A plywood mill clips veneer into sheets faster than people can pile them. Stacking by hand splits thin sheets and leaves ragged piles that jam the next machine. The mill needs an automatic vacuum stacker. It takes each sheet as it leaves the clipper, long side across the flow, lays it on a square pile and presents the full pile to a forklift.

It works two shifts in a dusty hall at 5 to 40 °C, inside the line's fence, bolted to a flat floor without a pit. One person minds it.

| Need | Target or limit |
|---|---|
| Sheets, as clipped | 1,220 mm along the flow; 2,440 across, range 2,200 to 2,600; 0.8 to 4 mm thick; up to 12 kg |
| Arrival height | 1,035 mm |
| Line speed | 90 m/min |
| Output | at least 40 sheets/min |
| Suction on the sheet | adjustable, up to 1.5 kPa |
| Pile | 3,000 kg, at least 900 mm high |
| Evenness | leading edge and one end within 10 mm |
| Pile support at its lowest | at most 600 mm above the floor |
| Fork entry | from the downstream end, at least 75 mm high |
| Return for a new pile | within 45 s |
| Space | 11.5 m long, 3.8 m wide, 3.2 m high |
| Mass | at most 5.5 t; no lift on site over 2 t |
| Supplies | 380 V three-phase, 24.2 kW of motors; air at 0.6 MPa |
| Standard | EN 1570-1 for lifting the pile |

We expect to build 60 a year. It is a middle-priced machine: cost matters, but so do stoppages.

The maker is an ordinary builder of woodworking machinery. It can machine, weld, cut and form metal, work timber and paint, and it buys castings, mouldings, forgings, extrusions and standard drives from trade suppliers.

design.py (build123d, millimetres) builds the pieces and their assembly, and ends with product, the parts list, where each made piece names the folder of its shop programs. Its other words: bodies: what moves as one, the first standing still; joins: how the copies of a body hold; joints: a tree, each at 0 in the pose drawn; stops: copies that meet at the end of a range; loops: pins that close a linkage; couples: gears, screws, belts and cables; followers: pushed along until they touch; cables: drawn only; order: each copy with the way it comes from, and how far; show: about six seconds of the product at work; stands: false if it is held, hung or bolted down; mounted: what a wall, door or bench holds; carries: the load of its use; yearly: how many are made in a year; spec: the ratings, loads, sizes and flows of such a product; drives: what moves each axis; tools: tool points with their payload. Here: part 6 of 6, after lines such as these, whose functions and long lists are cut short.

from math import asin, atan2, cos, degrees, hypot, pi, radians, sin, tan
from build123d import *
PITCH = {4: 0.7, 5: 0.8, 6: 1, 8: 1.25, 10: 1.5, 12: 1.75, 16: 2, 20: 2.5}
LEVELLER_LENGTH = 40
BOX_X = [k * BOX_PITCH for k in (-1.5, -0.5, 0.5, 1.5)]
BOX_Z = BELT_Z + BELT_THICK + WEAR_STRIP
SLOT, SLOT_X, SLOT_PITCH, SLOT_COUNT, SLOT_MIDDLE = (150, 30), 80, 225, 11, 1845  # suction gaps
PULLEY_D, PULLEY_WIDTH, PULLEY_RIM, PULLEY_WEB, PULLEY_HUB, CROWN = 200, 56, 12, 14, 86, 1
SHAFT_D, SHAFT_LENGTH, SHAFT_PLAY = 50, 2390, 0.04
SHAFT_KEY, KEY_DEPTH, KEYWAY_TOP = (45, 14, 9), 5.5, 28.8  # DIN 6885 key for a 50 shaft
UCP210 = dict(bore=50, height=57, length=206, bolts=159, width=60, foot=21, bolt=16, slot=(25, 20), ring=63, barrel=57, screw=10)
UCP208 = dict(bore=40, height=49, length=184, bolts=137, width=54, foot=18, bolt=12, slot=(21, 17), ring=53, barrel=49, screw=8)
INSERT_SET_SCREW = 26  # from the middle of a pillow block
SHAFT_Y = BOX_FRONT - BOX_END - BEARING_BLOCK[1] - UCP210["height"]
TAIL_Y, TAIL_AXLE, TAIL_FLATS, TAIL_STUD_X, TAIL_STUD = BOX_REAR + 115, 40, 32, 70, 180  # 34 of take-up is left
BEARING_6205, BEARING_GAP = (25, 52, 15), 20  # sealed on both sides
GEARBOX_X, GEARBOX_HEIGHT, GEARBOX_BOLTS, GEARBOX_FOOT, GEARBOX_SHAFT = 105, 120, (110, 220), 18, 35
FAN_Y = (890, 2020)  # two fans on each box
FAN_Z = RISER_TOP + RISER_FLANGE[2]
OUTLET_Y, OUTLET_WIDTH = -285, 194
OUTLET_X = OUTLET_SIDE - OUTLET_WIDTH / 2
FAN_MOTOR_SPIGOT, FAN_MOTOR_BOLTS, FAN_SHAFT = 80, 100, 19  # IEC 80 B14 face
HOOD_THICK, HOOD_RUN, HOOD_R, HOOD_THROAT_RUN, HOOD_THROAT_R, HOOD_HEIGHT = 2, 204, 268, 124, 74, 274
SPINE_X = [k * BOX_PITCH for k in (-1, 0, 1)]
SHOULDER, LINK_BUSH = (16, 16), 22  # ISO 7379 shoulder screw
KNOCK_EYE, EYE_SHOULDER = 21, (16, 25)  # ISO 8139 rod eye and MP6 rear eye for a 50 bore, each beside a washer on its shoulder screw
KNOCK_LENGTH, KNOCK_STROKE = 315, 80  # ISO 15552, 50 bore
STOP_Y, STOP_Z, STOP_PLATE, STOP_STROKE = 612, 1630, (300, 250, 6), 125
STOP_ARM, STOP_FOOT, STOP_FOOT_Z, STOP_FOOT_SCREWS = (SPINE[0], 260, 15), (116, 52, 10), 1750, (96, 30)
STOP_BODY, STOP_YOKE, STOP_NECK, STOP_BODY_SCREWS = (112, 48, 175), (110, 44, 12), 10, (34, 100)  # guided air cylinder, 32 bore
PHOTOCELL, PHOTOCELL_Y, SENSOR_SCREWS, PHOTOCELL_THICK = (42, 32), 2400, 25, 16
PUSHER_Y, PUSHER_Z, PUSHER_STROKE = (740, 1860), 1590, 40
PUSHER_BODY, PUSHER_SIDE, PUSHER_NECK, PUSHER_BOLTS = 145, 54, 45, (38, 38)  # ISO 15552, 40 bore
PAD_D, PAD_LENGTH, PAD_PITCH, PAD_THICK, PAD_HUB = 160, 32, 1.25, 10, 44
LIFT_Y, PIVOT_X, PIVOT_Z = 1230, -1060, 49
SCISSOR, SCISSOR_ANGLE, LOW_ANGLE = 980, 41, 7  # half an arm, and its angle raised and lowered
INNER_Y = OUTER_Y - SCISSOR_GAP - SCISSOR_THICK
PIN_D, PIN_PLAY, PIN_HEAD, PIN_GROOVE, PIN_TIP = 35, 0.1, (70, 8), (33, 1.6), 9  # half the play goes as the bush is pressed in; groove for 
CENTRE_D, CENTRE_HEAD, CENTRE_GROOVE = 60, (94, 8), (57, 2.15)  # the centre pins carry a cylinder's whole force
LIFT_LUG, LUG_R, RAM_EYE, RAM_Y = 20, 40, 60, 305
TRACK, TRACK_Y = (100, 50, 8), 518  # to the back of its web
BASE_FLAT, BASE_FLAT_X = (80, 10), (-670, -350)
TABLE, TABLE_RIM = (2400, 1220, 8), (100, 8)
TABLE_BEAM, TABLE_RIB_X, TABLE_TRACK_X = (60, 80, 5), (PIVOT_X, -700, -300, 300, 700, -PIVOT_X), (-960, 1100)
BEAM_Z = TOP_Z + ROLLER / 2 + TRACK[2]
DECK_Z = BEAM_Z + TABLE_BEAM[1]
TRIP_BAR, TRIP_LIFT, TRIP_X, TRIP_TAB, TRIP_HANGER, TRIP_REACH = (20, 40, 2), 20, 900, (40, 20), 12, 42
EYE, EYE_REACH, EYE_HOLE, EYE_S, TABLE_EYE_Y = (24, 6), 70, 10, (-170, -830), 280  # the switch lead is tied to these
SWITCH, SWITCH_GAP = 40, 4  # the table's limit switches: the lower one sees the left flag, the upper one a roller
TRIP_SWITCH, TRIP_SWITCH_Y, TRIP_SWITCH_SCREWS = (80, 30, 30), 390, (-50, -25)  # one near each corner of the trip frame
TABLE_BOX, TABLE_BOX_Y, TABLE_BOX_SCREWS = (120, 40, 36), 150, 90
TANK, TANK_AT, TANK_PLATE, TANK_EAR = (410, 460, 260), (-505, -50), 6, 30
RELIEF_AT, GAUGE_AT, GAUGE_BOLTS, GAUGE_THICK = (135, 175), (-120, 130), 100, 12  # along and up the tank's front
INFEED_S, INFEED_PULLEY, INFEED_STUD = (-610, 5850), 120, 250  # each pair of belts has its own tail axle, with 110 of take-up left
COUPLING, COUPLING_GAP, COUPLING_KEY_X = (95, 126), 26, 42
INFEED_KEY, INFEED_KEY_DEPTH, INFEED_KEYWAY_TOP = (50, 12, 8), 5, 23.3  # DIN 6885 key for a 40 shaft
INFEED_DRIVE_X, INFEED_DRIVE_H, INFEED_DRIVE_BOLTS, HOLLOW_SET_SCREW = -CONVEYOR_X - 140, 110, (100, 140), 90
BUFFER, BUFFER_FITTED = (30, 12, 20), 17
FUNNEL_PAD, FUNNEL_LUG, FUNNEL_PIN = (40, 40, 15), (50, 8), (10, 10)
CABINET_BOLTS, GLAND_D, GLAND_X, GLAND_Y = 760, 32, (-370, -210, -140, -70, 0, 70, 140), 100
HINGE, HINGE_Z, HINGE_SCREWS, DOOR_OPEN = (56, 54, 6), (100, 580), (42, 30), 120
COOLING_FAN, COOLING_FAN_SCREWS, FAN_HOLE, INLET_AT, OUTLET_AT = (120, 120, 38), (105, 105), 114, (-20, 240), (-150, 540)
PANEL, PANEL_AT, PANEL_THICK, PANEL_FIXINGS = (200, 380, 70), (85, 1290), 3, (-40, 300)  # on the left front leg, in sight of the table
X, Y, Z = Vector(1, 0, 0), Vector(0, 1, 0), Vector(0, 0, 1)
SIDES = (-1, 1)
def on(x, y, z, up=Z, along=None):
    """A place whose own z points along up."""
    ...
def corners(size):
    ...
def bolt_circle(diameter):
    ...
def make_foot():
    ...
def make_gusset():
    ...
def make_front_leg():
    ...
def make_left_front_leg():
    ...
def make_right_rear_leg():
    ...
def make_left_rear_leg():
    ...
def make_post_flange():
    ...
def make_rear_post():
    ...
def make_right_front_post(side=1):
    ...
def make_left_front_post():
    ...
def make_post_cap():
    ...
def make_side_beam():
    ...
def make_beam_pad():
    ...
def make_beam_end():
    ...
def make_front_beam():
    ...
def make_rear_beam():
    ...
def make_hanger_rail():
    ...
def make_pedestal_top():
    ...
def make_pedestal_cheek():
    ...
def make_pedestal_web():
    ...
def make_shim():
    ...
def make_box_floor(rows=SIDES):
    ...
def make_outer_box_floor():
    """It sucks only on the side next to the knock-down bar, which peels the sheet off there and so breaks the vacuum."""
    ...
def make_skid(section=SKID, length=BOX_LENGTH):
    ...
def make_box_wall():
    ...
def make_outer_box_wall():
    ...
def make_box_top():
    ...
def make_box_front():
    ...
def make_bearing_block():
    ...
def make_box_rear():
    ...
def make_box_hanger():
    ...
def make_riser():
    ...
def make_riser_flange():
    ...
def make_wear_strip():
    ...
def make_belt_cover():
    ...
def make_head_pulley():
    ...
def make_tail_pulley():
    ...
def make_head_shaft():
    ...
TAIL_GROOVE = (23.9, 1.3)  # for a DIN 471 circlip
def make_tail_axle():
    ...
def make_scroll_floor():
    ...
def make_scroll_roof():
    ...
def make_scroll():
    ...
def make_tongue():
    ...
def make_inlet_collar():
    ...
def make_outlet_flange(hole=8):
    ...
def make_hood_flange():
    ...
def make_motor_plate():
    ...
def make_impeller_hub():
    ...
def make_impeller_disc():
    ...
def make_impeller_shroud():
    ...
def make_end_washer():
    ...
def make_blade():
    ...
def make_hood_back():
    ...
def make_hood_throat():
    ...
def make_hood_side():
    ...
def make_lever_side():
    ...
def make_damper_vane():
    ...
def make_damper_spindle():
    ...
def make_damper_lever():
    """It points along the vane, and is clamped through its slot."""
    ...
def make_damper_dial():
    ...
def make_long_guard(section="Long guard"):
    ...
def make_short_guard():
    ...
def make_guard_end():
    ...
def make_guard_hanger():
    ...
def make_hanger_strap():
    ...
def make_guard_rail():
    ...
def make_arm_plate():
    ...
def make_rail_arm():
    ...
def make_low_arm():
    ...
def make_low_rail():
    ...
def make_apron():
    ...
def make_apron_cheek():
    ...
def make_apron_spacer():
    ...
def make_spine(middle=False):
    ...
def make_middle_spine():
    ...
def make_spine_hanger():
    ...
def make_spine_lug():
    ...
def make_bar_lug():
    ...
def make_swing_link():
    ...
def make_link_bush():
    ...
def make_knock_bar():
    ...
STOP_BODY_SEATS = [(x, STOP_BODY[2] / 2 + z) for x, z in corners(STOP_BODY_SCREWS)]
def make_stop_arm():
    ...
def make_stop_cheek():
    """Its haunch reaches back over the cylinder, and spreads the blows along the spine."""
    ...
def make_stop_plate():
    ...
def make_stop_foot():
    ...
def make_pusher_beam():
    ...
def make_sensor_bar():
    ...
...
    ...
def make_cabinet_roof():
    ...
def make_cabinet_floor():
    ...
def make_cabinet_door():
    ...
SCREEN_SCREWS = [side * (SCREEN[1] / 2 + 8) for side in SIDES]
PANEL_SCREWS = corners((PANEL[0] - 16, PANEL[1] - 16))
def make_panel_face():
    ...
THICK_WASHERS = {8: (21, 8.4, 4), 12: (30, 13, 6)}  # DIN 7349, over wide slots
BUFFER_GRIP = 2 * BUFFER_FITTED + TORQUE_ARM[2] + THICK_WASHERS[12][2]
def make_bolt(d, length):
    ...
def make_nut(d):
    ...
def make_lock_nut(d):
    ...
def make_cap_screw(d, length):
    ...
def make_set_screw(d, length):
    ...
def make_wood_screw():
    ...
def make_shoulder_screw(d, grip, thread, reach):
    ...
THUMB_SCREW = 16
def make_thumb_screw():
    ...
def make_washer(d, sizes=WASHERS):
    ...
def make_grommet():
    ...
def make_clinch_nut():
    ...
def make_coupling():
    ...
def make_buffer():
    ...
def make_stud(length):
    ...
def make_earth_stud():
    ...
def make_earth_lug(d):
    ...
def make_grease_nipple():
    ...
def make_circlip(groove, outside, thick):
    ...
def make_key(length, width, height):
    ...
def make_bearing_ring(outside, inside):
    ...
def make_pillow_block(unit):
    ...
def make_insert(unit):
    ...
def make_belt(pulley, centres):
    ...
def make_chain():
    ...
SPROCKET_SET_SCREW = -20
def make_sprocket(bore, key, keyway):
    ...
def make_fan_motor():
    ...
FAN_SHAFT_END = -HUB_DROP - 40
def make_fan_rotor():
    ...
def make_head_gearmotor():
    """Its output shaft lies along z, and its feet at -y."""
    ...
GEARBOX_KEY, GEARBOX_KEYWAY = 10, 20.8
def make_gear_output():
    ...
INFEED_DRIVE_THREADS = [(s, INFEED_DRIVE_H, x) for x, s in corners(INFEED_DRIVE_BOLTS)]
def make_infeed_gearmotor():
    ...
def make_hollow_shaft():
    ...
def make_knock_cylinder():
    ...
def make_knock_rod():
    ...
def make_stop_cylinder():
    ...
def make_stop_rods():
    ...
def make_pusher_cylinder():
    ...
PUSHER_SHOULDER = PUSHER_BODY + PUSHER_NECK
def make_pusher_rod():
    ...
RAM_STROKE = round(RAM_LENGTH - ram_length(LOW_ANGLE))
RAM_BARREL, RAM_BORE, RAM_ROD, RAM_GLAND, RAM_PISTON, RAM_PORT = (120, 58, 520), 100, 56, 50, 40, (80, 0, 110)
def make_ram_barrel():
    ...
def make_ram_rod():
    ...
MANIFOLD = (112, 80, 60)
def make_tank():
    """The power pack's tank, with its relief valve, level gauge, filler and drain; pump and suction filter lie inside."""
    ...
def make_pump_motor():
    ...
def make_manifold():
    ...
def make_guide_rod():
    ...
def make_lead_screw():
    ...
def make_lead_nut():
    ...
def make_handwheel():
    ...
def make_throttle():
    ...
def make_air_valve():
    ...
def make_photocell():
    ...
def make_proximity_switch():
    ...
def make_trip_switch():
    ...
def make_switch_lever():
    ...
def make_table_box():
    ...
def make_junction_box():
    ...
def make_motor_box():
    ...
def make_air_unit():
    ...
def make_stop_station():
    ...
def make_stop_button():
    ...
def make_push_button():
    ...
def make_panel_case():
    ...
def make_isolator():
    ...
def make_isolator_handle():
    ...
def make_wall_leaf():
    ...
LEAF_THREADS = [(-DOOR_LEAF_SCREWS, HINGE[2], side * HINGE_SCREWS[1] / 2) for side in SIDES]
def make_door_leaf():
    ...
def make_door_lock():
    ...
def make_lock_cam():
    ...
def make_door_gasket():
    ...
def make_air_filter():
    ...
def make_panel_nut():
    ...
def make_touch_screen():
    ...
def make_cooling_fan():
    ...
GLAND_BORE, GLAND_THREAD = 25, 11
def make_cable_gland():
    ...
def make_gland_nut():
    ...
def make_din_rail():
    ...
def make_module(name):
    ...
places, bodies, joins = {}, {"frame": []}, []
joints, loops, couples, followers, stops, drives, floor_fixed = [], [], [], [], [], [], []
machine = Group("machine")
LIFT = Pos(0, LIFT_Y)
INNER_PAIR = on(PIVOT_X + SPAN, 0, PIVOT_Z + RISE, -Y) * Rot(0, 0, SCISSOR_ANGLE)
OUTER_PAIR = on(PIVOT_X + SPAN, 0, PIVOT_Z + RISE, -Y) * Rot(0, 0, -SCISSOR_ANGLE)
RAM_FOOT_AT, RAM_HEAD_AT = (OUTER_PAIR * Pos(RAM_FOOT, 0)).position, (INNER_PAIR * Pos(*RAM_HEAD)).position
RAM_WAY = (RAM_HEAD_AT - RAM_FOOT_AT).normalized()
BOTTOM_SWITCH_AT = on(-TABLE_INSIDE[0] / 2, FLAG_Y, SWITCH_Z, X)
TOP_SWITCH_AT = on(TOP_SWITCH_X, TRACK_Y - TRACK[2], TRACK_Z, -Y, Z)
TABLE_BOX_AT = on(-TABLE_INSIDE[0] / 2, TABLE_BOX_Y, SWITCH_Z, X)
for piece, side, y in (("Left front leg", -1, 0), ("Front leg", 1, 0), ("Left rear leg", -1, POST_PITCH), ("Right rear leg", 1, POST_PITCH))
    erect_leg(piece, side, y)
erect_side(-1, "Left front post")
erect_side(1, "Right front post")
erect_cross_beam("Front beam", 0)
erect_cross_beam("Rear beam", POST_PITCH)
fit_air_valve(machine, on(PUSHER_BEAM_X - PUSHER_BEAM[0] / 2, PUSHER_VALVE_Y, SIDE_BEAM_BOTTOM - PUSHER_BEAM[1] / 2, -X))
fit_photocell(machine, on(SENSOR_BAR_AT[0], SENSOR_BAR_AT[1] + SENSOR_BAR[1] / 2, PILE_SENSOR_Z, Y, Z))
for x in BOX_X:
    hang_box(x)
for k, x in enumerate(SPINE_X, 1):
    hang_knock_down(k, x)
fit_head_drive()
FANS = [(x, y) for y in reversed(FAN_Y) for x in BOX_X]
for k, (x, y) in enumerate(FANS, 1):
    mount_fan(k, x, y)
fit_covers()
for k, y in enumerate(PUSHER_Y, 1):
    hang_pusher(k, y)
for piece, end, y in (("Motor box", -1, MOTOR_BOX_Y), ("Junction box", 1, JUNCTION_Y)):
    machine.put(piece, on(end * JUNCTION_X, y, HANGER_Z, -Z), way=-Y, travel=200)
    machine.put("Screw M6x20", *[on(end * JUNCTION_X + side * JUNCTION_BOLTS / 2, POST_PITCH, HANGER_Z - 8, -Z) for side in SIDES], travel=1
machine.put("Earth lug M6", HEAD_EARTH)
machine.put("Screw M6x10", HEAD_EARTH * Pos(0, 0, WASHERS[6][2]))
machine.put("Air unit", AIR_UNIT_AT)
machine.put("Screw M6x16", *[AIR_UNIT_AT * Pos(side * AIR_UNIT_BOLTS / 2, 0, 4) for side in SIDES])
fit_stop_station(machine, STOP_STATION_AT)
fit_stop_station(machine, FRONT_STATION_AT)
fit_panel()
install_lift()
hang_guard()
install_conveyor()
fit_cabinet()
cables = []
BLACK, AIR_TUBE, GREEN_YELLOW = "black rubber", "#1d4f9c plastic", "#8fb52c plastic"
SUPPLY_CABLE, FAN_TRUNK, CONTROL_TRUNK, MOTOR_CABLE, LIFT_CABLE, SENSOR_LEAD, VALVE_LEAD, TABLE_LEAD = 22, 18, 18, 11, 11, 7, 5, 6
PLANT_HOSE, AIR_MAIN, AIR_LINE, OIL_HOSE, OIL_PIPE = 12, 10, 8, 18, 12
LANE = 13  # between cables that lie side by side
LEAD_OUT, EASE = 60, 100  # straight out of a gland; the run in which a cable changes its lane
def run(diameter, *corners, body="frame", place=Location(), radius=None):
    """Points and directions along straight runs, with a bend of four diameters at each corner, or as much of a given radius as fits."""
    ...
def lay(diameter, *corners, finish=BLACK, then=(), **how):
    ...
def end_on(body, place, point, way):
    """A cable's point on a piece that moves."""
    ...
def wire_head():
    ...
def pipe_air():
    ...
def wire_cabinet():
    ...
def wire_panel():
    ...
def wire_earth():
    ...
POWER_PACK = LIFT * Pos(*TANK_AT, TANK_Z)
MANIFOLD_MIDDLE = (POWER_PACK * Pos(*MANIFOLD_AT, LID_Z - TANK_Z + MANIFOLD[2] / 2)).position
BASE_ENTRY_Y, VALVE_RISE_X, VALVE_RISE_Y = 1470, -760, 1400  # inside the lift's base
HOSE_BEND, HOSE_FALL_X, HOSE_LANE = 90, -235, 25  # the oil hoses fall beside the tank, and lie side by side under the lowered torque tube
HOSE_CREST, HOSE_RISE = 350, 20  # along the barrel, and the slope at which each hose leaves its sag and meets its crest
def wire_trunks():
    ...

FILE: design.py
def wire_lift():
    def lead(*corners):
        lay(VALVE_LEAD, *corners, body="table", place=LIFT)

    rim, under, box = TABLE_INSIDE[0] / 2, BEAM_Z - VALVE_LEAD - 1, TABLE_BOX_AT.position + X * TABLE_BOX[2]
    sockets = iter(box + Y * 18 * k for k in range(-2, 3))

    def into_box(out):
        socket = next(sockets)
        return socket + X * out, socket

    bottom = BOTTOM_SWITCH_AT.position + (X + Y) * SWITCH / 2
    lead(bottom, bottom + Y * 25, (box.X + 25, bottom.Y + 25, SWITCH_Z), *into_box(25))
    for end in SIDES:
        gland = TRIP_SWITCH_Y - TRIP_SWITCH[0] + TRIP_SWITCH[1] / 2
        lead((TRIP_SWITCH[2] / 2 - rim, end * gland, SWITCH_Z), (TRIP_SWITCH[2] / 2 - rim, TABLE_BOX_Y + end * TABLE_BOX[0] / 2, SWITCH_Z))
        near, socket = into_box(25)
        right = rim - TRIP_SWITCH[2] / 2
        lead((right, end * gland, SWITCH_Z), (right, near.Y, SWITCH_Z), (right - 50, near.Y, under), (near.X + 40, near.Y, under), near, socket)
    top, (near, socket) = TOP_SWITCH_AT.position - (X + Y) * SWITCH / 2, into_box(25)
    rib, flange = TABLE_RIB_X[2], under - TRACK[2]  # along the track, and across under the third rib, where both arms stay low
    along = [top - X * LEAD_OUT, (top.X - 2 * EASE, top.Y, flange), (rib, top.Y, flange)]
    lead(top, *along, (rib, near.Y, under), (near.X + 40, near.Y, under), near, socket)
    arm_y, valve = LIFT_Y + INNER_Y - EYE_REACH, MANIFOLD_MIDDLE + (-MANIFOLD[0] / 2, 20, -LANE)
    (near, socket), rise_x, low = into_box(25), VALVE_RISE_X + 20, BASE_FLAT[1] + 10
    through = [
        *run(TABLE_LEAD, socket, near, (near.X, TABLE_EYE_Y, BEAM_Z - EYE_REACH), (PIVOT_X + 2 * EYE[1], TABLE_EYE_Y, BEAM_Z - EYE_REACH), body="table", place=LIFT),
        *[end_on("outer arms", LIFT * OUTER_PAIR, (s, EYE[0], LIFT_Y - arm_y), X) for s in (2 * EASE - SCISSOR, 2 * EYE_S[0])],
        end_on("inner arms", LIFT * INNER_PAIR, (EYE_S[0] + LEAD_OUT, EYE[0] + LANE, LIFT_Y - arm_y), -Y),
        *[end_on("inner arms", LIFT * INNER_PAIR, (s, 0, LIFT_Y - arm_y), -X) for s in (EYE_S[0] + 2 * EYE[1], EYE_S[1] - EYE[1])],
        *run(TABLE_LEAD, (PIVOT_X + LEAD_OUT, arm_y - LEAD_OUT, PIVOT_Z), (PIVOT_X + LEAD_OUT, BASE_ENTRY_Y - 20, low), (rise_x, BASE_ENTRY_Y - 20, low), (rise_x, VALVE_RISE_Y, valve.Z), valve - X * EASE, valve),
    ]
    cables.append({"d": TABLE_LEAD, "finish": BLACK, "through": through})
    port = MANIFOLD_MIDDLE - (34, MANIFOLD[1] / 2, 0)
    relief = (POWER_PACK * Pos(RELIEF_AT[0] - MANIFOLD[0] / 2, -TANK[1] / 2 - MANIFOLD[2] / 2, RELIEF_AT[1])).position
    lay(OIL_PIPE, port, (port.X, relief.Y, port.Z), (port.X, relief.Y, relief.Z), relief)
    for k, side in enumerate(SIDES, 1):
        ram = LIFT * on(*RAM_FOOT_AT + Y * side * RAM_Y, RAM_WAY, -side * Y)
        start = MANIFOLD_MIDDLE + (MANIFOLD[0] / 2, 20 * side, -8)
        foot, rise = Vector(HOSE_FALL_X, LIFT_Y + side * HOSE_LANE, 0), X.rotate(Axis.Y, -HOSE_RISE) * 3 * HOSE_BEND
        crest, elbow, inlet = [(ram * Pos(x, 0, z)).position for x, z in ((RAM_Y - HOSE_LANE, HOSE_CREST), (RAM_Y - HOSE_LANE, RAM_PORT[2]), RAM_PORT[::2])]
        sag = run(OIL_HOSE, start, (HOSE_FALL_X, start.Y, start.Z), foot, foot + rise, radius=HOSE_BEND)
        loop = run(OIL_HOSE, crest - rise, crest, elbow, inlet, body=f"ram barrel {k}", radius=HOSE_BEND)
        cables.append({"d": OIL_HOSE, "finish": BLACK, "through": [*sag[:-1], *loop[1:]]})


wire_head()
pipe_air()
wire_cabinet()
wire_panel()
wire_earth()
wire_trunks()
wire_lift()


def copies(piece, shape):
    return [place * shape for place in places[piece]]


if __name__ == "__main__":
    assembly = Compound(
        children=[
            *copies("Foot", make_foot()),  # Foot
            *copies("Gusset", make_gusset()),  # Gusset
            *copies("Front leg", make_front_leg()),  # Front leg
            *copies("Left front leg", make_left_front_leg()),  # Left front leg
            *copies("Right rear leg", make_right_rear_leg()),  # Right rear leg
            *copies("Left rear leg", make_left_rear_leg()),  # Left rear leg
            *copies("Post flange", make_post_flange()),  # Post flange
            *copies("Rear post", make_rear_post()),  # Rear post
            *copies("Right front post", make_right_front_post()),  # Right front post
            *copies("Left front post", make_left_front_post()),  # Left front post
            *copies("Post cap", make_post_cap()),  # Post cap
            *copies("Side beam", make_side_beam()),  # Side beam
            *copies("Beam pad", make_beam_pad()),  # Beam pad
            *copies("Beam end", make_beam_end()),  # Beam end
            *copies("Front beam", make_front_beam()),  # Front beam
            *copies("Rear beam", make_rear_beam()),  # Rear beam
            *copies("Hanger rail", make_hanger_rail()),  # Hanger rail
            *copies("Pedestal top", make_pedestal_top()),  # Pedestal top
            *copies("Pedestal cheek", make_pedestal_cheek()),  # Pedestal cheek
            *copies("Pedestal web", make_pedestal_web()),  # Pedestal web
            *copies("Guard rail", make_guard_rail()),  # Guard rail
            *copies("Arm plate", make_arm_plate()),  # Arm plate
            *copies("Rail arm", make_rail_arm()),  # Rail arm
            *copies("Low arm", make_low_arm()),  # Low arm
            *copies("Low rail", make_low_rail()),  # Low rail
            *copies("Pusher beam", make_pusher_beam()),  # Pusher beam
            *copies("Sensor bar", make_sensor_bar()),  # Sensor bar
            *copies("Box floor", make_box_floor()),  # Box floor
            *copies("Outer box floor", make_outer_box_floor()),  # Outer box floor
            *copies("Skid", make_skid()),  # Skid
            *copies("Box wall", make_box_wall()),  # Box wall
            *copies("Outer box wall", make_outer_box_wall()),  # Outer box wall
            *copies("Box top", make_box_top()),  # Box top
            *copies("Box front", make_box_front()),  # Box front
            *copies("Box rear", make_box_rear()),  # Box rear
            *copies("Bearing block", make_bearing_block()),  # Bearing block
            *copies("Box hanger", make_box_hanger()),  # Box hanger
            *copies("Riser", make_riser()),  # Riser
            *copies("Riser flange", make_riser_flange()),  # Riser flange
            *copies("Belt cover", make_belt_cover()),  # Belt cover
            *copies("Spine", make_spine()),  # Spine
            *copies("Middle spine", make_middle_spine()),  # Middle spine
            *copies("Spine hanger", make_spine_hanger()),  # Spine hanger
            *copies("Spine lug", make_spine_lug()),  # Spine lug
            *copies("Stop arm", make_stop_arm()),  # Stop arm
            *copies("Stop cheek", make_stop_cheek()),  # Stop cheek
            *copies("Stop plate", make_stop_plate()),  # Stop plate
            *copies("Stop foot", make_stop_foot()),  # Stop foot
            *copies("Swing link", make_swing_link()),  # Swing link
            *copies("Knock bar", make_knock_bar()),  # Knock bar
            *copies("Bar lug", make_bar_lug()),  # Bar lug
            *copies("Wear strip", make_wear_strip()),  # Wear strip
            *copies("Head pulley", make_head_pulley()),  # Head pulley
            *copies("Tail pulley", make_tail_pulley()),  # Tail pulley
            *copies("Head shaft", make_head_shaft()),  # Head shaft
            *copies("Tail axle", make_tail_axle()),  # Tail axle
            *copies("Roller", make_roller()),  # Roller
            *copies("Scroll floor", make_scroll_floor()),  # Scroll floor
            *copies("Scroll roof", make_scroll_roof()),  # Scroll roof
            *copies("Scroll", make_scroll()),  # Scroll
            *copies("Tongue", make_tongue()),  # Tongue
            *copies("Inlet collar", make_inlet_collar()),  # Inlet collar
            *copies("Outlet flange", make_outlet_flange()),  # Outlet flange
            *copies("Motor plate", make_motor_plate()),  # Motor plate
            *copies("Impeller hub", make_impeller_hub()),  # Impeller hub
            *copies("Impeller disc", make_impeller_disc()),  # Impeller disc
            *copies("Impeller shroud", make_impeller_shroud()),  # Impeller shroud
            *copies("Blade", make_blade()),  # Blade
            *copies("End washer", make_end_washer()),  # End washer
            *copies("Damper dial", make_damper_dial()),  # Damper dial
            *copies("Damper vane", make_damper_vane()),  # Damper vane
            *copies("Damper spindle", make_damper_spindle()),  # Damper spindle
            *copies("Damper lever", make_damper_lever()),  # Damper lever
            *copies("Shim", make_shim()),  # Shim
            *copies("Hood back", make_hood_back()),  # Hood back
            *copies("Hood throat", make_hood_throat()),  # Hood throat
            *copies("Hood side", make_hood_side()),  # Hood side
            *copies("Lever side", make_lever_side()),  # Lever side
            *copies("Hood flange", make_hood_flange()),  # Hood flange
            *copies("Long guard", make_long_guard()),  # Long guard
            *copies("Short guard", make_short_guard()),  # Short guard
            *copies("Guard end", make_guard_end()),  # Guard end
            *copies("Guard hanger", make_guard_hanger()),  # Guard hanger
            *copies("Hanger strap", make_hanger_strap()),  # Hanger strap
            *copies("Apron", make_apron()),  # Apron
            *copies("Apron cheek", make_apron_cheek()),  # Apron cheek
            *copies("Apron spacer", make_apron_spacer()),  # Apron spacer
            *copies("Slide rail", make_slide_rail()),  # Slide rail
            *copies("Slide plate", make_slide_plate()),  # Slide plate
            *copies("Slide end", make_slide_end()),  # Slide end
            *copies("Carriage", make_carriage()),  # Carriage
            *copies("Link bush", make_link_bush()),  # Link bush
            *copies("Guide bush", make_guide_bush()),  # Guide bush
            *copies("Screw bush", make_screw_bush()),  # Screw bush
            *copies("Scissor bush", make_scissor_bush()),  # Scissor bush
            *copies("Centre bush", make_centre_bush()),  # Centre bush
            *copies("Pusher pad", make_pusher_pad()),  # Pusher pad
            *copies("Pad rib", make_pad_rib()),  # Pad rib
            *copies("Base end", make_base_end()),  # Base end
            *copies("Base flat", make_base_flat()),  # Base flat
            *copies("Base lug", make_base_lug()),  # Base lug
            *copies("Limit flag", make_limit_flag()),  # Limit flag
            *copies("Deck", make_deck()),  # Deck
            *copies("Long rim", make_long_rim()),  # Long rim
            *copies("End rim", make_end_rim()),  # End rim
            *copies("Left end rim", make_left_end_rim()),  # Left end rim
            *copies("Table beam", make_table_beam()),  # Table beam
            *copies("Table rib", make_table_rib()),  # Table rib
            *copies("Table lug", make_table_lug()),  # Table lug
            *copies("Trip hanger", make_trip_hanger()),  # Trip hanger
            *copies("Cable eye", make_cable_eye()),  # Cable eye
            *copies("Inner arm", make_inner_arm()),  # Inner arm
            *copies("Outer arm", make_outer_arm()),  # Outer arm
            *copies("Torque tube", make_torque_tube()),  # Torque tube
            *copies("Boss web", make_boss_web()),  # Boss web
            *copies("Foot tube", make_foot_tube()),  # Foot tube
            *copies("Ram head lug", make_ram_head_lug()),  # Ram head lug
            *copies("Ram foot lug", make_ram_foot_lug()),  # Ram foot lug
            *copies("Roller boss", make_roller_boss()),  # Roller boss
            *copies("Inner boss", make_inner_boss()),  # Inner boss
            *copies("Outer boss", make_outer_boss()),  # Outer boss
            *copies("Base rail", make_base_rail()),  # Base rail
            *copies("Table track", make_table_track()),  # Table track
            *copies("Chock boss", make_chock_boss()),  # Chock boss
            *copies("Service bolt", make_service_bolt()),  # Service bolt
            *copies("Centre pin", make_centre_pin()),  # Centre pin
            *copies("Lower roller pin", make_lower_roller_pin()),  # Lower roller pin
            *copies("Upper roller pin", make_upper_roller_pin()),  # Upper roller pin
            *copies("Pivot pin", make_pivot_pin()),  # Pivot pin
            *copies("Ram pin", make_ram_pin()),  # Ram pin
            *copies("Long trip bar", make_long_trip_bar()),  # Long trip bar
            *copies("End trip bar", make_end_trip_bar()),  # End trip bar
            *copies("Trip tab", make_trip_tab()),  # Trip tab
            *copies("Striker", make_striker()),  # Striker
            *copies("Pile board", make_pile_board()),  # Pile board
            *copies("Bearer", make_bearer()),  # Bearer
            *copies("Conveyor foot", make_conveyor_foot()),  # Conveyor foot
            *copies("First leg", make_first_leg()),  # First leg
            *copies("Second leg", make_second_leg()),  # Second leg
            *copies("Third leg", make_third_leg()),  # Third leg
            *copies("Fourth leg", make_fourth_leg()),  # Fourth leg
            *copies("Cross tie", make_cross_tie()),  # Cross tie
            *copies("Cabinet pad", make_cabinet_pad()),  # Cabinet pad
            *copies("Trunk saddle", make_trunk_saddle()),  # Trunk saddle
            *copies("Upper tie", make_upper_tie()),  # Upper tie
            *copies("Lower tie", make_lower_tie()),  # Lower tie
            *copies("Upper side rail", make_upper_side_rail()),  # Upper side rail
            *copies("Lower side rail", make_lower_side_rail()),  # Lower side rail
            *copies("Splice plate", make_splice_plate()),  # Splice plate
            *copies("Bed cross", make_bed_cross()),  # Bed cross
            *copies("Guide cross", make_guide_cross()),  # Guide cross
            *copies("Drop cross", make_drop_cross()),  # Drop cross
            *copies("Drop post", make_drop_post()),  # Drop post
            *copies("Upper bed rail", make_upper_bed_rail()),  # Upper bed rail
            *copies("Lower bed rail", make_lower_bed_rail()),  # Lower bed rail
            *copies("Bearing pad", make_bearing_pad()),  # Bearing pad
            *copies("Pad hanger", make_pad_hanger()),  # Pad hanger
            *copies("Stud plate", make_stud_plate()),  # Stud plate
            *copies("Guard post", make_guard_post()),  # Guard post
            *copies("Guide pad", make_guide_pad()),  # Guide pad
            *copies("Drive plate", make_drive_plate()),  # Drive plate
            *copies("Torque arm", make_torque_arm()),  # Torque arm
            *copies("Infeed shaft", make_infeed_shaft()),  # Infeed shaft
            *copies("Second shaft", make_second_shaft()),  # Second shaft
            *copies("Infeed pulley", make_infeed_pulley()),  # Infeed pulley
            *copies("Infeed idler", make_infeed_idler()),  # Infeed idler
            *copies("Tail guard", make_tail_guard()),  # Tail guard
            *copies("Tail cheek", make_tail_cheek()),  # Tail cheek
            *copies("Side guide", make_side_guide()),  # Side guide
            *copies("Guide lug", make_guide_lug()),  # Guide lug
            *copies("Guide arm", make_guide_arm()),  # Guide arm
            *copies("Belt guide", make_belt_guide()),  # Belt guide
            *copies("Cabinet shell", make_cabinet_shell()),  # Cabinet shell
            *copies("Cabinet front", make_cabinet_front()),  # Cabinet front
            *copies("Cabinet roof", make_cabinet_roof()),  # Cabinet roof
            *copies("Cabinet floor", make_cabinet_floor()),  # Cabinet floor
            *copies("Cabinet door", make_cabinet_door()),  # Cabinet door
            *copies("Panel face", make_panel_face()),  # Panel face
            *copies("Bolt M8x12", make_bolt(8, 12)),  # Bolt M8x12
            *copies("Bolt M8x16", make_bolt(8, 16)),  # Bolt M8x16
            *copies("Bolt M8x80", make_bolt(8, 80)),  # Bolt M8x80
            *copies("Bolt M10x25", make_bolt(10, 25)),  # Bolt M10x25
            *copies("Bolt M10x50", make_bolt(10, 50)),  # Bolt M10x50
            *copies("Bolt M12x25", make_bolt(12, 25)),  # Bolt M12x25
            *copies("Bolt M12x35", make_bolt(12, 35)),  # Bolt M12x35
            *copies("Bolt M12x40", make_bolt(12, 40)),  # Bolt M12x40
            *copies("Bolt M16x50", make_bolt(16, 50)),  # Bolt M16x50
            *copies("Levelling screw", make_bolt(16, LEVELLER_LENGTH)),  # Levelling screw
            *copies("Nut M16", make_nut(16)),  # Nut M16
            *copies("Lock nut M6", make_lock_nut(6)),  # Lock nut M6
            *copies("Lock nut M12", make_lock_nut(12)),  # Lock nut M12
            *copies("Screw M4x10", make_cap_screw(4, 10)),  # Screw M4x10
            *copies("Screw M4x16", make_cap_screw(4, 16)),  # Screw M4x16
            *copies("Screw M4x20", make_cap_screw(4, 20)),  # Screw M4x20
            *copies("Screw M4x30", make_cap_screw(4, 30)),  # Screw M4x30
            *copies("Screw M5x8", make_cap_screw(5, 8)),  # Screw M5x8
            *copies("Screw M5x10", make_cap_screw(5, 10)),  # Screw M5x10
            *copies("Screw M5x12", make_cap_screw(5, 12)),  # Screw M5x12
            *copies("Screw M5x16", make_cap_screw(5, 16)),  # Screw M5x16
            *copies("Screw M6x10", make_cap_screw(6, 10)),  # Screw M6x10
            *copies("Screw M6x16", make_cap_screw(6, 16)),  # Screw M6x16
            *copies("Screw M6x20", make_cap_screw(6, 20)),  # Screw M6x20
            *copies("Screw M6x25", make_cap_screw(6, 25)),  # Screw M6x25
            *copies("Screw M6x30", make_cap_screw(6, 30)),  # Screw M6x30
            *copies("Screw M6x60", make_cap_screw(6, 60)),  # Screw M6x60
            *copies("Screw M8x20", make_cap_screw(8, 20)),  # Screw M8x20
            *copies("Set screw M6x6", make_set_screw(6, 6)),  # Set screw M6x6
            *copies("Set screw M8x8", make_set_screw(8, 8)),  # Set screw M8x8
            *copies("Set screw M8x12", make_set_screw(8, 12)),  # Set screw M8x12
            *copies("Set screw M10x10", make_set_screw(10, 10)),  # Set screw M10x10
            *copies("Washer M5", make_washer(5)),  # Washer M5
            *copies("Washer M6", make_washer(6)),  # Washer M6
            *copies("Washer M8", make_washer(8)),  # Washer M8
            *copies("Washer M10", make_washer(10)),  # Washer M10
            *copies("Washer M12", make_washer(12)),  # Washer M12
            *copies("Washer M16", make_washer(16)),  # Washer M16
            *copies("Thick washer M8", make_washer(8, THICK_WASHERS)),  # Thick washer M8
            *copies("Thick washer M12", make_washer(12, THICK_WASHERS)),  # Thick washer M12
            *copies("Clinch nut", make_clinch_nut()),  # Clinch nut
            *copies("Earth stud", make_earth_stud()),  # Earth stud
            *copies("Wood screw", make_wood_screw()),  # Wood screw
            *copies("Tail stud", make_stud(TAIL_STUD)),  # Tail stud
            *copies("Infeed stud", make_stud(INFEED_STUD)),  # Infeed stud
            *copies("Bearing inner ring", make_bearing_ring(33.6, BEARING_6205[0])),  # Bearing inner ring
            *copies("Bearing outer ring", make_bearing_ring(BEARING_6205[1], 34.2)),  # Bearing outer ring
            *copies("Link pin", make_shoulder_screw(*SHOULDER, 12, 18)),  # Link pin
            *copies("Eye pin", make_shoulder_screw(*EYE_SHOULDER, 12, 18)),  # Eye pin
            *copies("Trip screw", make_shoulder_screw(12, TRIP_LIFT + TRIP_TAB[1], 10, 16)),  # Trip screw
            *copies("Buffer screw", make_shoulder_screw(BUFFER[1], BUFFER_GRIP, 10, 16)),  # Buffer screw
            *copies("Guide pivot", make_shoulder_screw(*FUNNEL_PIN, 8, 13)),  # Guide pivot
            *copies("Buffer", make_buffer()),  # Buffer
            *copies("Thumb screw", make_thumb_screw()),  # Thumb screw
            *copies("Circlip 25", make_circlip(TAIL_GROOVE[0], 31, 1.2)),  # Circlip 25
            *copies("Circlip 35", make_circlip(PIN_GROOVE[0], 43, 1.5)),  # Circlip 35
            *copies("Circlip 60", make_circlip(CENTRE_GROOVE[0], 71, 2)),  # Circlip 60
            *copies("Grease nipple", make_grease_nipple()),  # Grease nipple
            *copies("Earth lug M6", make_earth_lug(6)),  # Earth lug M6
            *copies("Earth lug M8", make_earth_lug(8)),  # Earth lug M8
            *copies("Grommet", make_grommet()),  # Grommet
            *copies("Shaft key", make_key(*SHAFT_KEY)),  # Shaft key
            *copies("Infeed key", make_key(*INFEED_KEY)),  # Infeed key
            *copies("Coupling", make_coupling()),  # Coupling
            *copies("Pillow block 50", make_pillow_block(UCP210)),  # Pillow block 50
            *copies("Bearing insert 50", make_insert(UCP210)),  # Bearing insert 50
            *copies("Pillow block 40", make_pillow_block(UCP208)),  # Pillow block 40
            *copies("Bearing insert 40", make_insert(UCP208)),  # Bearing insert 40
            *copies("Head belt", make_belt(PULLEY_D, TAIL_Y - SHAFT_Y)),  # Head belt
            *copies("Infeed belt", make_belt(INFEED_PULLEY, INFEED_S[1] - INFEED_S[0])),  # Infeed belt
            *copies("Chain", make_chain()),  # Chain
            *copies("Shaft sprocket", make_sprocket(SHAFT_D, SHAFT_KEY[1], KEYWAY_TOP)),  # Shaft sprocket
            *copies("Motor sprocket", make_sprocket(GEARBOX_SHAFT, GEARBOX_KEY, GEARBOX_KEYWAY)),  # Motor sprocket
            *copies("Head gearmotor", make_head_gearmotor()),  # Head gearmotor
            *copies("Gear output", make_gear_output()),  # Gear output
            *copies("Infeed gearmotor", make_infeed_gearmotor()),  # Infeed gearmotor
            *copies("Hollow shaft", make_hollow_shaft()),  # Hollow shaft
            *copies("Fan motor", make_fan_motor()),  # Fan motor
            *copies("Fan rotor", make_fan_rotor()),  # Fan rotor
            *copies("Knock cylinder", make_knock_cylinder()),  # Knock cylinder
            *copies("Knock rod", make_knock_rod()),  # Knock rod
            *copies("Stop cylinder", make_stop_cylinder()),  # Stop cylinder
            *copies("Stop rods", make_stop_rods()),  # Stop rods
            *copies("Pusher cylinder", make_pusher_cylinder()),  # Pusher cylinder
            *copies("Pusher rod", make_pusher_rod()),  # Pusher rod
            *copies("Ram barrel", make_ram_barrel()),  # Ram barrel
            *copies("Ram rod", make_ram_rod()),  # Ram rod
            *copies("Pump motor", make_pump_motor()),  # Pump motor
            *copies("Manifold", make_manifold()),  # Manifold
            *copies("Tank", make_tank()),  # Tank
            *copies("Guide rod", make_guide_rod()),  # Guide rod
            *copies("Lead screw", make_lead_screw()),  # Lead screw
            *copies("Lead nut", make_lead_nut()),  # Lead nut
            *copies("Handwheel", make_handwheel()),  # Handwheel
            *copies("Throttle", make_throttle()),  # Throttle
            *copies("Air valve", make_air_valve()),  # Air valve
            *copies("Photocell", make_photocell()),
            *copies("Proximity switch", make_proximity_switch()),  # Proximity switch
            *copies("Trip switch", make_trip_switch()),  # Trip switch
            *copies("Switch lever", make_switch_lever()),  # Switch lever
            *copies("Table box", make_table_box()),  # Table box
            *copies("Junction box", make_junction_box()),  # Junction box
            *copies("Motor box", make_motor_box()),  # Motor box
            *copies("Air unit", make_air_unit()),  # Air unit
            *copies("Stop station", make_stop_station()),  # Stop station
            *copies("Stop button", make_stop_button()),  # Stop button
            *copies("Push button", make_push_button()),  # Push button
            *copies("Panel case", make_panel_case()),  # Panel case
            *copies("Isolator", make_isolator()),  # Isolator
            *copies("Isolator handle", make_isolator_handle()),  # Isolator handle
            *copies("Wall leaf", make_wall_leaf()),  # Wall leaf
            *copies("Door leaf", make_door_leaf()),  # Door leaf
            *copies("Door lock", make_door_lock()),  # Door lock
            *copies("Lock cam", make_lock_cam()),  # Lock cam
            *copies("Door gasket", make_door_gasket()),  # Door gasket
            *copies("Air filter", make_air_filter()),  # Air filter
            *copies("Panel nut", make_panel_nut()),  # Panel nut
            *copies("Touch screen", make_touch_screen()),  # Touch screen
            *copies("Cooling fan", make_cooling_fan()),  # Cooling fan
            *copies("Cable gland", make_cable_gland()),  # Cable gland
            *copies("Gland nut", make_gland_nut()),  # Gland nut
            *copies("DIN rail", make_din_rail()),  # DIN rail
            *copies("Terminal strip", make_module("Terminal strip")),  # Terminal strip
            *copies("Inverter", make_module("Inverter")),  # Inverter
            *copies("Contactor", make_module("Contactor")),  # Contactor
            *copies("Power supply", make_module("Power supply")),  # Power supply
            *copies("Controller", make_module("Controller")),  # Controller
            *copies("Safety relay", make_module("Safety relay")),  # Safety relay
            *copies("Main breaker", make_module("Main breaker")),  # Main breaker
            *copies("Drive breaker", make_module("Drive breaker")),  # Drive breaker
            *copies("Control breaker", make_module("Control breaker")),  # Control breaker
            *copies("Motor starter", make_module("Motor starter")),  # Motor starter
        ]
    )

S235 = "mild steel S235"
FRAME_PAINT, GUARD_PAINT, HOOD_PAINT = "#bfcbc4 paint", "#7c8093 paint", "#c2c2a6 paint"
FAN_PAINT, LIFT_PAINT, APRON_PAINT = "#3580d4 paint", "#c4c7c6 paint", "#bdb99a paint"
FAN_MOTOR = "three-phase motor IEC 80 B14, long frame, 380 V 2.2 kW, 2850 rpm"
HEAD_GEARMOTOR = "three-phase motor with helical gear unit and encoder, 380 V 2.2 kW, 143 rpm"
INFEED_GEARMOTOR = "three-phase motor with bevel gear unit, hollow shaft 40, 380 V 2.2 kW, 233 rpm"
KNOCK_CYLINDER = "air cylinder ISO 15552 50 x 80, cushioned, with ISO 8139 rod eye, MP6 rear eye and a meter-out throttle fitting in each port"
STOP_CYLINDER = "guided air cylinder 32 x 125, with a meter-out throttle fitting in each port"
PUSHER_CYLINDER = "air cylinder ISO 15552 40 x 40, rod extended 15"
RAM = "hydraulic cylinder 100 / 56 x 275, 16 MPa, with hose-burst valve, bronze-bushed eyes and grease nipples"
HYDRAULIC_PACK = "hydraulic power pack: motor 380 V 2.2 kW, gear pump 7.5 L/min, 40 L tank, relief valve 14 MPa, check valve, pressure-compensated flow regulator 7.5 L/min and normally closed lowering valve 24 V 20 W"
LEAD_SCREW = "self-locking lead screw Tr16x2 with machined ends and bronze nut"
SEALED_BEARING = "ball bearing 6205-2RS, sealed, C3"
LIMIT_SWITCH = "safety limit switch with sprung roller lever, two positively opened NC contacts, 24 V 3 A, IP67"
DOOR_HINGE = "enclosure corner hinge, 54 high, with a stop at 120 degrees"
DOOR_LOCK = "quarter-turn cam lock with square key and detent, IP65"


def made(finish, material, *names):
    return {name: {"folder": name.lower().replace(" ", "_").replace("-", "_"), "material": material, "finish": finish} for name in names}


def bought(name, finish, grams, *threads, **more):
    return {"bought": name, "finish": finish, "grams": grams, **({"threads": list(threads)} if threads else {}), **more}


def male(d, start, end, pitch=None):
    return {"male": True, "d": d, "pitch": pitch or PITCH[d], "from": [0, 0, start], "to": [0, 0, end]}


def female(d, mouth, depth, pitch=None):
    return {"male": False, "d": d, "pitch": pitch or PITCH[d], "from": list(mouth), "to": list(Vector(mouth) + depth)}


def at_work(seconds, second, **moves):
    running = {"infeed": 480 * second, "head motor": 295 * second, **{f"fan {k + 1}": 720 * second for k in range(len(FANS))}}
    return {"move": {**running, **moves}, "seconds": seconds}


def every(name, row, value):
    return {f"{name} {k + 1}": value for k in range(len(row))}


product = {
    "name": "Four-post vacuum veneer stacker, 4 x 8 ft",
    "yearly": 60,
    "pieces": {
        **made(FRAME_PAINT, S235, "Foot", "Gusset", "Front leg", "Left front leg", "Right rear leg", "Left rear leg", "Post flange", "Rear post", "Right front post", "Left front post", "Post cap", "Side beam", "Beam pad", "Beam end", "Front beam", "Rear beam", "Hanger rail"),
        **made(FRAME_PAINT, S235, "Pedestal top", "Pedestal cheek", "Pedestal web", "Guard rail", "Arm plate", "Rail arm", "Low arm", "Low rail", "Pusher beam", "Sensor bar"),
        **made(FRAME_PAINT, S235, "Box floor", "Outer box floor", "Skid", "Box wall", "Outer box wall", "Box top", "Box front", "Box rear", "Bearing block", "Box hanger", "Riser", "Riser flange", "Belt cover"),
        **made(FRAME_PAINT, S235, "Spine", "Middle spine", "Spine hanger", "Spine lug", "Stop arm", "Stop cheek", "Stop plate", "Stop foot", "Swing link"),

        **made("#c8341e paint", S235, "Knock bar", "Bar lug"),
        **made("steel", S235, "Wear strip"),
        **made("#a8281e paint", "cast iron", "Head pulley", "Tail pulley"),
        **made("steel", "steel C45", "Head shaft", "Infeed shaft", "Second shaft", "Tail axle", "Roller"),
        **made(FAN_PAINT, S235, "Scroll floor", "Scroll roof", "Scroll", "Tongue", "Inlet collar", "Outlet flange", "Motor plate"),
        **made("dark grey paint", S235, "Impeller hub", "Impeller disc", "Impeller shroud", "Blade"),
        **made("zinc steel", S235, "End washer", "Damper dial", "Damper vane", "Shim"),
        **made("black paint", S235, "Damper spindle", "Damper lever"),
        **made(HOOD_PAINT, S235, "Hood back", "Hood throat", "Hood side", "Lever side", "Hood flange"),
        **made(GUARD_PAINT, S235, "Long guard", "Short guard", "Guard end", "Guard hanger", "Hanger strap"),
        **made(APRON_PAINT, S235, "Apron", "Apron cheek", "Apron spacer"),
        **made("black paint", S235, "Slide rail", "Slide plate", "Slide end", "Carriage"),
        **made("bronze", "phosphor bronze", "Link bush", "Guide bush", "Screw bush", "Centre bush"),
        **made("#e2502a paint", "aluminium 6061-T6", "Pusher pad", "Pad rib"),
        **made(LIFT_PAINT, S235, "Base end", "Base flat", "Base lug", "Limit flag", "Deck", "Long rim", "End rim", "Left end rim", "Table beam", "Table rib", "Table lug", "Trip hanger", "Cable eye"),
        **made(LIFT_PAINT, "structural steel S355", "Inner arm", "Outer arm", "Torque tube", "Boss web", "Foot tube", "Ram head lug", "Ram foot lug", "Roller boss", "Inner boss", "Outer boss", "Base rail", "Table track", "Chock boss"),
        **made("steel", "alloy steel 42CrMo4", "Centre pin", "Lower roller pin", "Upper roller pin", "Pivot pin", "Ram pin", "Service bolt"),
        **made("#d6c22c paint", S235, "Long trip bar", "End trip bar", "Trip tab", "Striker"),
        **made("plywood", "plywood", "Pile board"),
        **made("pine", "pine", "Bearer"),
        **made(FRAME_PAINT, S235, "Conveyor foot", "First leg", "Second leg", "Third leg", "Fourth leg", "Cross tie", "Cabinet pad", "Trunk saddle", "Upper tie", "Lower tie", "Upper side rail", "Lower side rail", "Splice plate"),
        **made(FRAME_PAINT, S235, "Bed cross", "Guide cross", "Drop cross", "Drop post", "Upper bed rail", "Lower bed rail", "Bearing pad", "Pad hanger", "Stud plate", "Guard post", "Guide pad", "Drive plate", "Torque arm"),
        **made(FRAME_PAINT, S235, "Infeed pulley", "Infeed idler", "Tail guard", "Tail cheek", "Side guide", "Guide lug", "Guide arm"),
        **made("#2f66b0 plastic", "HDPE", "Belt guide"),
        **made("#b4bac6 paint", S235, "Cabinet shell", "Cabinet front", "Cabinet roof", "Cabinet floor", "Cabinet door", "Panel face"),
        "Bolt M8x12": {"bought": "ISO4017 M8x12"},
        "Bolt M8x16": {"bought": "ISO4017 M8x16"},
        "Bolt M8x80": {"bought": "ISO4017 M8x80"},
        "Bolt M10x25": {"bought": "ISO4017 M10x25"},
        "Bolt M10x50": {"bought": "ISO4017 M10x50"},
        "Bolt M12x25": {"bought": "ISO4017 M12x25"},
        "Bolt M12x35": {"bought": "ISO4017 M12x35"},
        "Bolt M12x40": {"bought": "ISO4017 M12x40"},
        "Bolt M16x50": {"bought": "ISO4017 M16x50"},
        "Levelling screw": {"bought": "ISO4017 M16x40", "finish": "blackened steel"},
        "Nut M16": {"bought": "ISO4032 M16"},
        "Lock nut M6": {"bought": "ISO7040 M6"},
        "Lock nut M12": {"bought": "ISO7040 M12"},
        "Screw M4x10": {"bought": "ISO4762 M4x10", "finish": "blackened steel"},
        "Screw M4x16": {"bought": "ISO4762 M4x16", "finish": "blackened steel"},
        "Screw M4x20": {"bought": "ISO4762 M4x20", "finish": "blackened steel"},
        "Screw M4x30": {"bought": "ISO4762 M4x30", "finish": "blackened steel"},
        "Screw M5x8": {"bought": "ISO4762 M5x8", "finish": "blackened steel"},
        "Screw M5x10": {"bought": "ISO4762 M5x10", "finish": "blackened steel"},
        "Screw M5x12": {"bought": "ISO4762 M5x12", "finish": "blackened steel"},
        "Screw M5x16": {"bought": "ISO4762 M5x16", "finish": "blackened steel"},
        "Screw M6x10": {"bought": "ISO4762 M6x10", "finish": "blackened steel"},
        "Screw M6x16": {"bought": "ISO4762 M6x16", "finish": "blackened steel"},
        "Screw M6x20": {"bought": "ISO4762 M6x20", "finish": "blackened steel"},
        "Screw M6x25": {"bought": "ISO4762 M6x25", "finish": "blackened steel"},
        "Screw M6x30": {"bought": "ISO4762 M6x30", "finish": "blackened steel"},
        "Screw M6x60": {"bought": "ISO4762 M6x60", "finish": "blackened steel"},
        "Screw M8x20": {"bought": "ISO4762 M8x20", "finish": "blackened steel"},
        "Set screw M6x6": {"bought": "ISO4026 M6x6"},
        "Set screw M8x8": {"bought": "ISO4026 M8x8"},
        "Set screw M8x12": {"bought": "ISO4026 M8x12"},
        "Set screw M10x10": {"bought": "ISO4026 M10x10"},
        "Washer M5": {"bought": "ISO7089 M5"},
        "Washer M6": {"bought": "ISO7089 M6"},
        "Washer M8": {"bought": "ISO7089 M8"},
        "Washer M10": {"bought": "ISO7089 M10"},
        "Washer M12": {"bought": "ISO7089 M12"},
        "Washer M16": {"bought": "ISO7089 M16"},
        "Thick washer M8": {"bought": "thick washer DIN 7349 for M8", "finish": "zinc", "grams": 9},
        "Thick washer M12": {"bought": "thick washer DIN 7349 for M12", "finish": "zinc", "grams": 27},
        "Clinch nut": {"bought": "CLINCH M5"},
        "Earth stud": {"bought": "STUD M6x16"},
        "Wood screw": {"bought": "WOOD 5x50"},
        "Tail stud": {"bought": "ROD M16x180"},
        "Infeed stud": {"bought": "ROD M16x250"},
        "Bearing inner ring": bought(SEALED_BEARING, "steel", 55),
        "Bearing outer ring": bought(SEALED_BEARING, "steel", 75),
        "Link pin": bought("shoulder screw ISO 7379 16 x 16, M12", "blackened steel", 75, male(12, -SHOULDER[1], -SHOULDER[1] - 18)),
        "Eye pin": bought("shoulder screw ISO 7379 16 x 25, M12", "blackened steel", 90, male(12, -EYE_SHOULDER[1], -EYE_SHOULDER[1] - 18)),
        "Trip screw": bought("shoulder screw ISO 7379 12 x 40, M10", "blackened steel", 45, male(10, -TRIP_LIFT - TRIP_TAB[1], -TRIP_LIFT - TRIP_TAB[1] - 16)),
        "Buffer screw": bought("shoulder screw ISO 7379 12 x 50, M10", "blackened steel", 55, male(10, -BUFFER_GRIP, -BUFFER_GRIP - 16)),
        "Guide pivot": bought("shoulder screw ISO 7379 10 x 10, M8", "blackened steel", 20, male(8, -FUNNEL_PIN[1], -FUNNEL_PIN[1] - 13)),
        "Buffer": bought("rubber buffer for a torque arm, 30 x 12 x 20, drawn squeezed to 17", "black rubber", 15, material="rubber"),
        "Thumb screw": bought("knurled thumb screw DIN 464 M6 x 16", "zinc steel", 28, male(6, 0, -THUMB_SCREW)),
        "Circlip 25": bought("circlip DIN 471 25 x 1.2", "blackened steel", 2, material="spring steel"),
        "Circlip 35": bought("circlip DIN 471 35 x 1.5", "blackened steel", 4, material="spring steel"),
        "Circlip 60": bought("circlip DIN 471 60 x 2", "blackened steel", 13, material="spring steel"),
        "Scissor bush": bought("self-lubricating flanged bush, bronze with graphite plugs, 35 x 40 x 25", "bronze", 120, material="bronze"),
        "Grease nipple": bought("grease nipple DIN 71412 A M6 x 1", "zinc steel", 3, male(6, 0, -6)),
        "Earth lug M6": bought("ring terminal DIN 46234 for M6", "brass", 4, material="copper"),
        "Earth lug M8": bought("ring terminal DIN 46234 for M8", "brass", 4, material="copper"),
        "Grommet": bought("push-in rubber grommet 6 x 10 x 6", "black rubber", 1, material="rubber"),
        "Shaft key": bought("parallel key DIN 6885 A 14 x 9 x 45", "steel", 41),
        "Infeed key": bought("parallel key DIN 6885 A 12 x 8 x 50", "steel", 36),
        "Coupling": bought("flexible jaw coupling, size 42, bores 40 with keyways, 265 N m", "blackened steel", 3600, *[female(8, (COUPLING[0] / 2, 0, side * COUPLING_KEY_X), -X * 24) for side in SIDES]),
        "Pillow block 50": bought("pillow block ball bearing UCP210, sealed", "#3c5a78 paint", 2100),
        "Bearing insert 50": bought("pillow block ball bearing UCP210, sealed", "steel", 600, female(UCP210["screw"], (0, UCP210["ring"] / 2, INSERT_SET_SCREW), -Y * 6.5)),
        "Pillow block 40": bought("pillow block ball bearing UCP208, sealed", "#3c5a78 paint", 1450),
        "Bearing insert 40": bought("pillow block ball bearing UCP208, sealed", "steel", 450, female(UCP208["screw"], (0, UCP208["ring"] / 2, INSERT_SET_SCREW), -Y * 6.5)),
        "Head belt": bought("flat conveyor belt 50 x 3, spliced", "#3a4a40 rubber", 1330, material="rubber"),
        "Infeed belt": bought("flat conveyor belt 50 x 3, long, spliced", "#3a4a40 rubber", 2500, material="rubber"),
        "Chain": bought("roller chain ISO 606 12B-1, 108 links", "blackened steel", 2400),
        "Shaft sprocket": bought("sprocket 12B-1, 24 teeth, bore 50", "steel", 2300, female(8, (45, 0, SPROCKET_SET_SCREW), -X * 16)),
        "Motor sprocket": bought("sprocket 12B-1, 24 teeth, bore 35", "steel", 2600, female(8, (45, 0, SPROCKET_SET_SCREW), -X * 24)),
        "Head gearmotor": bought(HEAD_GEARMOTOR, "#687088 paint", 46000),
        "Gear output": bought(HEAD_GEARMOTOR, "steel", 3000),
        "Infeed gearmotor": bought(INFEED_GEARMOTOR, "#687088 paint", 42000, *[female(10, spot, -Y * 18) for spot in INFEED_DRIVE_THREADS]),
        "Hollow shaft": bought(INFEED_GEARMOTOR, "steel", 4000, female(8, (-30, 0, HOLLOW_SET_SCREW), X * 10)),
        "Fan motor": bought(FAN_MOTOR, "#4d7fa6 paint", 15000, *[female(6, (x, y, 0), Z * 11) for x, y in bolt_circle(FAN_MOTOR_BOLTS)]),
        "Fan rotor": bought(FAN_MOTOR, "steel", 3500, female(6, (0, 0, FAN_SHAFT_END), Z * 16)),
        "Knock cylinder": bought(KNOCK_CYLINDER, "aluminium", 1500),
        "Knock rod": bought(KNOCK_CYLINDER, "chrome", 700),
        "Stop cylinder": bought(STOP_CYLINDER, "aluminium", 2100, *[female(6, (x, -STOP_BODY[1] / 2, z), Y * 12) for x, z in STOP_BODY_SEATS]),
        "Stop rods": bought(STOP_CYLINDER, "chrome", 1500, *[female(6, (x, y, -STOP_NECK - STOP_YOKE[2]), Z * STOP_YOKE[2]) for x, y in corners(STOP_FOOT_SCREWS)]),
        "Pusher cylinder": bought(PUSHER_CYLINDER, "aluminium", 720, *[female(6, (x, y, 0), Z * 16) for x, y in corners(PUSHER_BOLTS)]),
        "Pusher rod": bought(PUSHER_CYLINDER, "chrome", 260, male(12, PUSHER_SHOULDER, PUSHER_SHOULDER + 24, PAD_PITCH)),
        "Ram barrel": bought(RAM, LIFT_PAINT, 26000),
        "Ram rod": bought(RAM, "chrome", 11000),
        "Pump motor": bought(HYDRAULIC_PACK, "#3d6488 paint", 24000),
        "Manifold": bought(HYDRAULIC_PACK, "steel", 4200),
        "Tank": bought(HYDRAULIC_PACK, "#33342f paint", 46000),
        "Guide rod": bought("hardened ground shaft 12 x 335", "chrome", 300),
        "Lead screw": bought(LEAD_SCREW, "steel", 480),
        "Lead nut": bought(LEAD_SCREW, "bronze", 110, material="bronze"),
        "Handwheel": bought("handwheel DIN 950, 100, with handle", "#eeeeee paint", 260, female(6, (14, 0, 6), -X * 8), material="aluminium"),
        "Throttle": bought("brass air throttle valve with M12 stud", "brass", 380, male(12, 0, -12), material="brass"),
        "Air valve": bought("5/2 solenoid air valve G1/4, 24 V 3 W", "aluminium", 220),
        "Photocell": bought("photoelectric sensor 24 V 1 W", "black plastic", 40),
        "Proximity switch": bought("inductive proximity switch, flush mounting, normally closed, 24 V 0.5 W", "#2f66b0 plastic", 130, *[female(5, (side * SENSOR_SCREWS / 2, 0, 0), Z * 12) for side in SIDES]),
        "Trip switch": bought(LIMIT_SWITCH, "red plastic", 110, *[female(4, (s, 0, 0), Z * 12) for s in TRIP_SWITCH_SCREWS]),
        "Switch lever": bought(LIMIT_SWITCH, "zinc steel", 25),
        "Table box": bought("terminal box with seven cable entries, IP65", "grey plastic", 180, *[female(5, (side * TABLE_BOX_SCREWS / 2, 0, 0), Z * 12) for side in SIDES]),
        "Junction box": bought("junction box with 40 terminals and glands, IP65", "#45474c paint", 1600),
        "Motor box": bought("junction box with 40 power terminals and glands, IP65", "#45474c paint", 2300),
        "Air unit": bought("air filter-regulator G3/8 with gauge, pressure switch and dump valve 24 V 3 W that vents without current", "#e6e8e8 paint", 800),
        "Stop station": bought("stop button enclosure", "yellow plastic", 160, female(22, (0, 0, 56), -Z * 10, 1.5)),
        "Stop button": bought("emergency stop button 22 mm, two NC contacts", "red plastic", 70, male(22, 0, -14, 1.5)),
        "Push button": bought("push button 22 mm, one NO contact", "black plastic", 50, male(22, 0, -14, 1.5)),
        "Panel case": bought("control enclosure 200 x 380 x 70 with seal, gland and 12 terminals, IP65", "#b4bac6 paint", 1500, *[female(4, (x, y, PANEL[2]), -Z * 12) for x, y in PANEL_SCREWS], material="aluminium"),
        "Isolator": bought("main isolator switch 63 A with shrouded terminals, earth terminal and extension shaft, DIN rail clip", "grey plastic", 450),
        "Isolator handle": bought("door-interlock handle for the main isolator, lockable, IP65", "red plastic", 120),
        "Wall leaf": bought(DOOR_HINGE, "black paint", 110, material="zinc"),
        "Door leaf": bought(DOOR_HINGE, "black paint", 110, *[female(5, spot, -Y * HINGE[2]) for spot in LEAF_THREADS], material="zinc"),
        "Door lock": bought(DOOR_LOCK, "chrome", 70, material="zinc"),
        "Lock cam": bought(DOOR_LOCK, "zinc steel", 50),
        "Door gasket": bought("self-adhesive EPDM foam gasket 12 x 5.5", "black rubber", 30, material="foam"),
        "Air filter": bought("enclosure air filter 150 x 150 with louvres and mat, IP54", "grey plastic", 220),
        "Panel nut": bought("panel nut M22 x 1.5", "zinc steel", 12, female(22, (0, 0, 0), Z * 6, 1.5)),
        "Touch screen": bought("touch panel 7 inch, 24 V 8 W", "dark grey plastic", 700, *[female(4, (0, y, 0), Z * 8) for y in SCREEN_SCREWS]),
        "Cooling fan": bought("axial fan 120 x 38, 24 V 5 W", "black plastic", 280, *[female(4, (x, y, 0), Z * 10) for x, y in corners(COOLING_FAN_SCREWS)]),
        "Cable gland": bought("cable gland M32 x 1.5 with its clamping insert", "grey plastic", 35, male(GLAND_D, 0, -GLAND_THREAD, 1.5), material="PA6"),
        "Gland nut": bought("lock nut M32 x 1.5", "grey plastic", 5, female(GLAND_D, (0, 0, 0), Z * 7, 1.5), material="PA6"),
        "DIN rail": bought("mounting rail EN 60715 TH35-7.5", "zinc steel", 285),
        "Terminal strip": bought("terminal strip, 110 ways of 4 mm2, DIN rail clip", "grey plastic", 1500),
        "Inverter": bought("frequency inverter 380 V 2.2 kW with heat sink, fan and safe torque off, DIN rail clip", "dark grey plastic", 1500),
        "Contactor": bought("contactor 65 A, coil 24 V, DIN rail clip", "grey plastic", 900),
        "Power supply": bought("power supply 380 V to 24 V 5 A, short-circuit proof, DIN rail clip", "aluminium", 600),
        "Controller": bought("PLC 24 V, 24 inputs, 24 outputs in separately fed groups, DIN rail clip", "dark grey plastic", 450),
        "Safety relay": bought("dual-channel safety relay 24 V, three safety contacts of 6 A, DIN rail clip", "yellow plastic", 200),
        "Main breaker": bought("circuit breaker, 3 poles, 63 A, DIN rail clip", "white plastic", 380),
        "Drive breaker": bought("circuit breaker, 3 poles, 20 A, DIN rail clip", "white plastic", 360),
        "Control breaker": bought("circuit breaker, 2 poles, 6 A, DIN rail clip", "white plastic", 240),
        "Motor starter": bought("compact motor starter 380 V 2.2 kW with overload and short-circuit trip, DIN rail clip", "grey plastic", 900),
    },
    "bodies": bodies,
    "joins": joins,
    "joints": joints,
    "loops": loops,
    "couples": couples,
    "followers": followers,
    "stops": stops,
    "drives": drives,
    "tools": [{"on": "Deck-1", "at": [0, LIFT_Y, DECK_Z + TABLE[2]], "payload_kg": 3000}],
    "cables": cables,
    "order": machine.steps,
    "show": [
        at_work(1, 1, **every("stop", SPINE_X, STOP_STROKE)),
        at_work(0.4, 1.4, **every("knock", SPINE_X, KNOCK_STROKE)),
        at_work(0.4, 1.8, **every("knock", SPINE_X, 0)),
        at_work(0.4, 2.2, **every("push", PUSHER_Y, PUSHER_STROKE)),
        at_work(0.4, 2.6, **every("push", PUSHER_Y, 0), lift=-12),
        at_work(0.4, 3, **every("knock", SPINE_X, KNOCK_STROKE)),
        at_work(0.4, 3.4, **every("knock", SPINE_X, 0)),
        at_work(2, 5.4, lift=-RAM_STROKE),
        at_work(1.6, 7, **every("stop", SPINE_X, 0), lift=0),
    ],
    "carries": [{"on": ["Pile board-1"], "newtons": 30000}],
    "stands": False,
    "mounted": floor_fixed,  # by the site's floor anchors, through the holes in the feet; it works inside the line's fence
    "spec": {
        "grams": 4700000,
        "volts": 380,
        "watts": 24200,
        "flows": [{"of": "air", "bar": 0.015, "in": [BOX_X[-1] - SLOT_X, SLOT_MIDDLE, BOX_Z + 20], "out": [BOX_X[-1] + OUTLET_X, FAN_Y[0] + OUTLET_Y - HOOD_RUN - 60, FAN_Z + HOOD_HEIGHT - 20], "bore": 25}],
    },
}
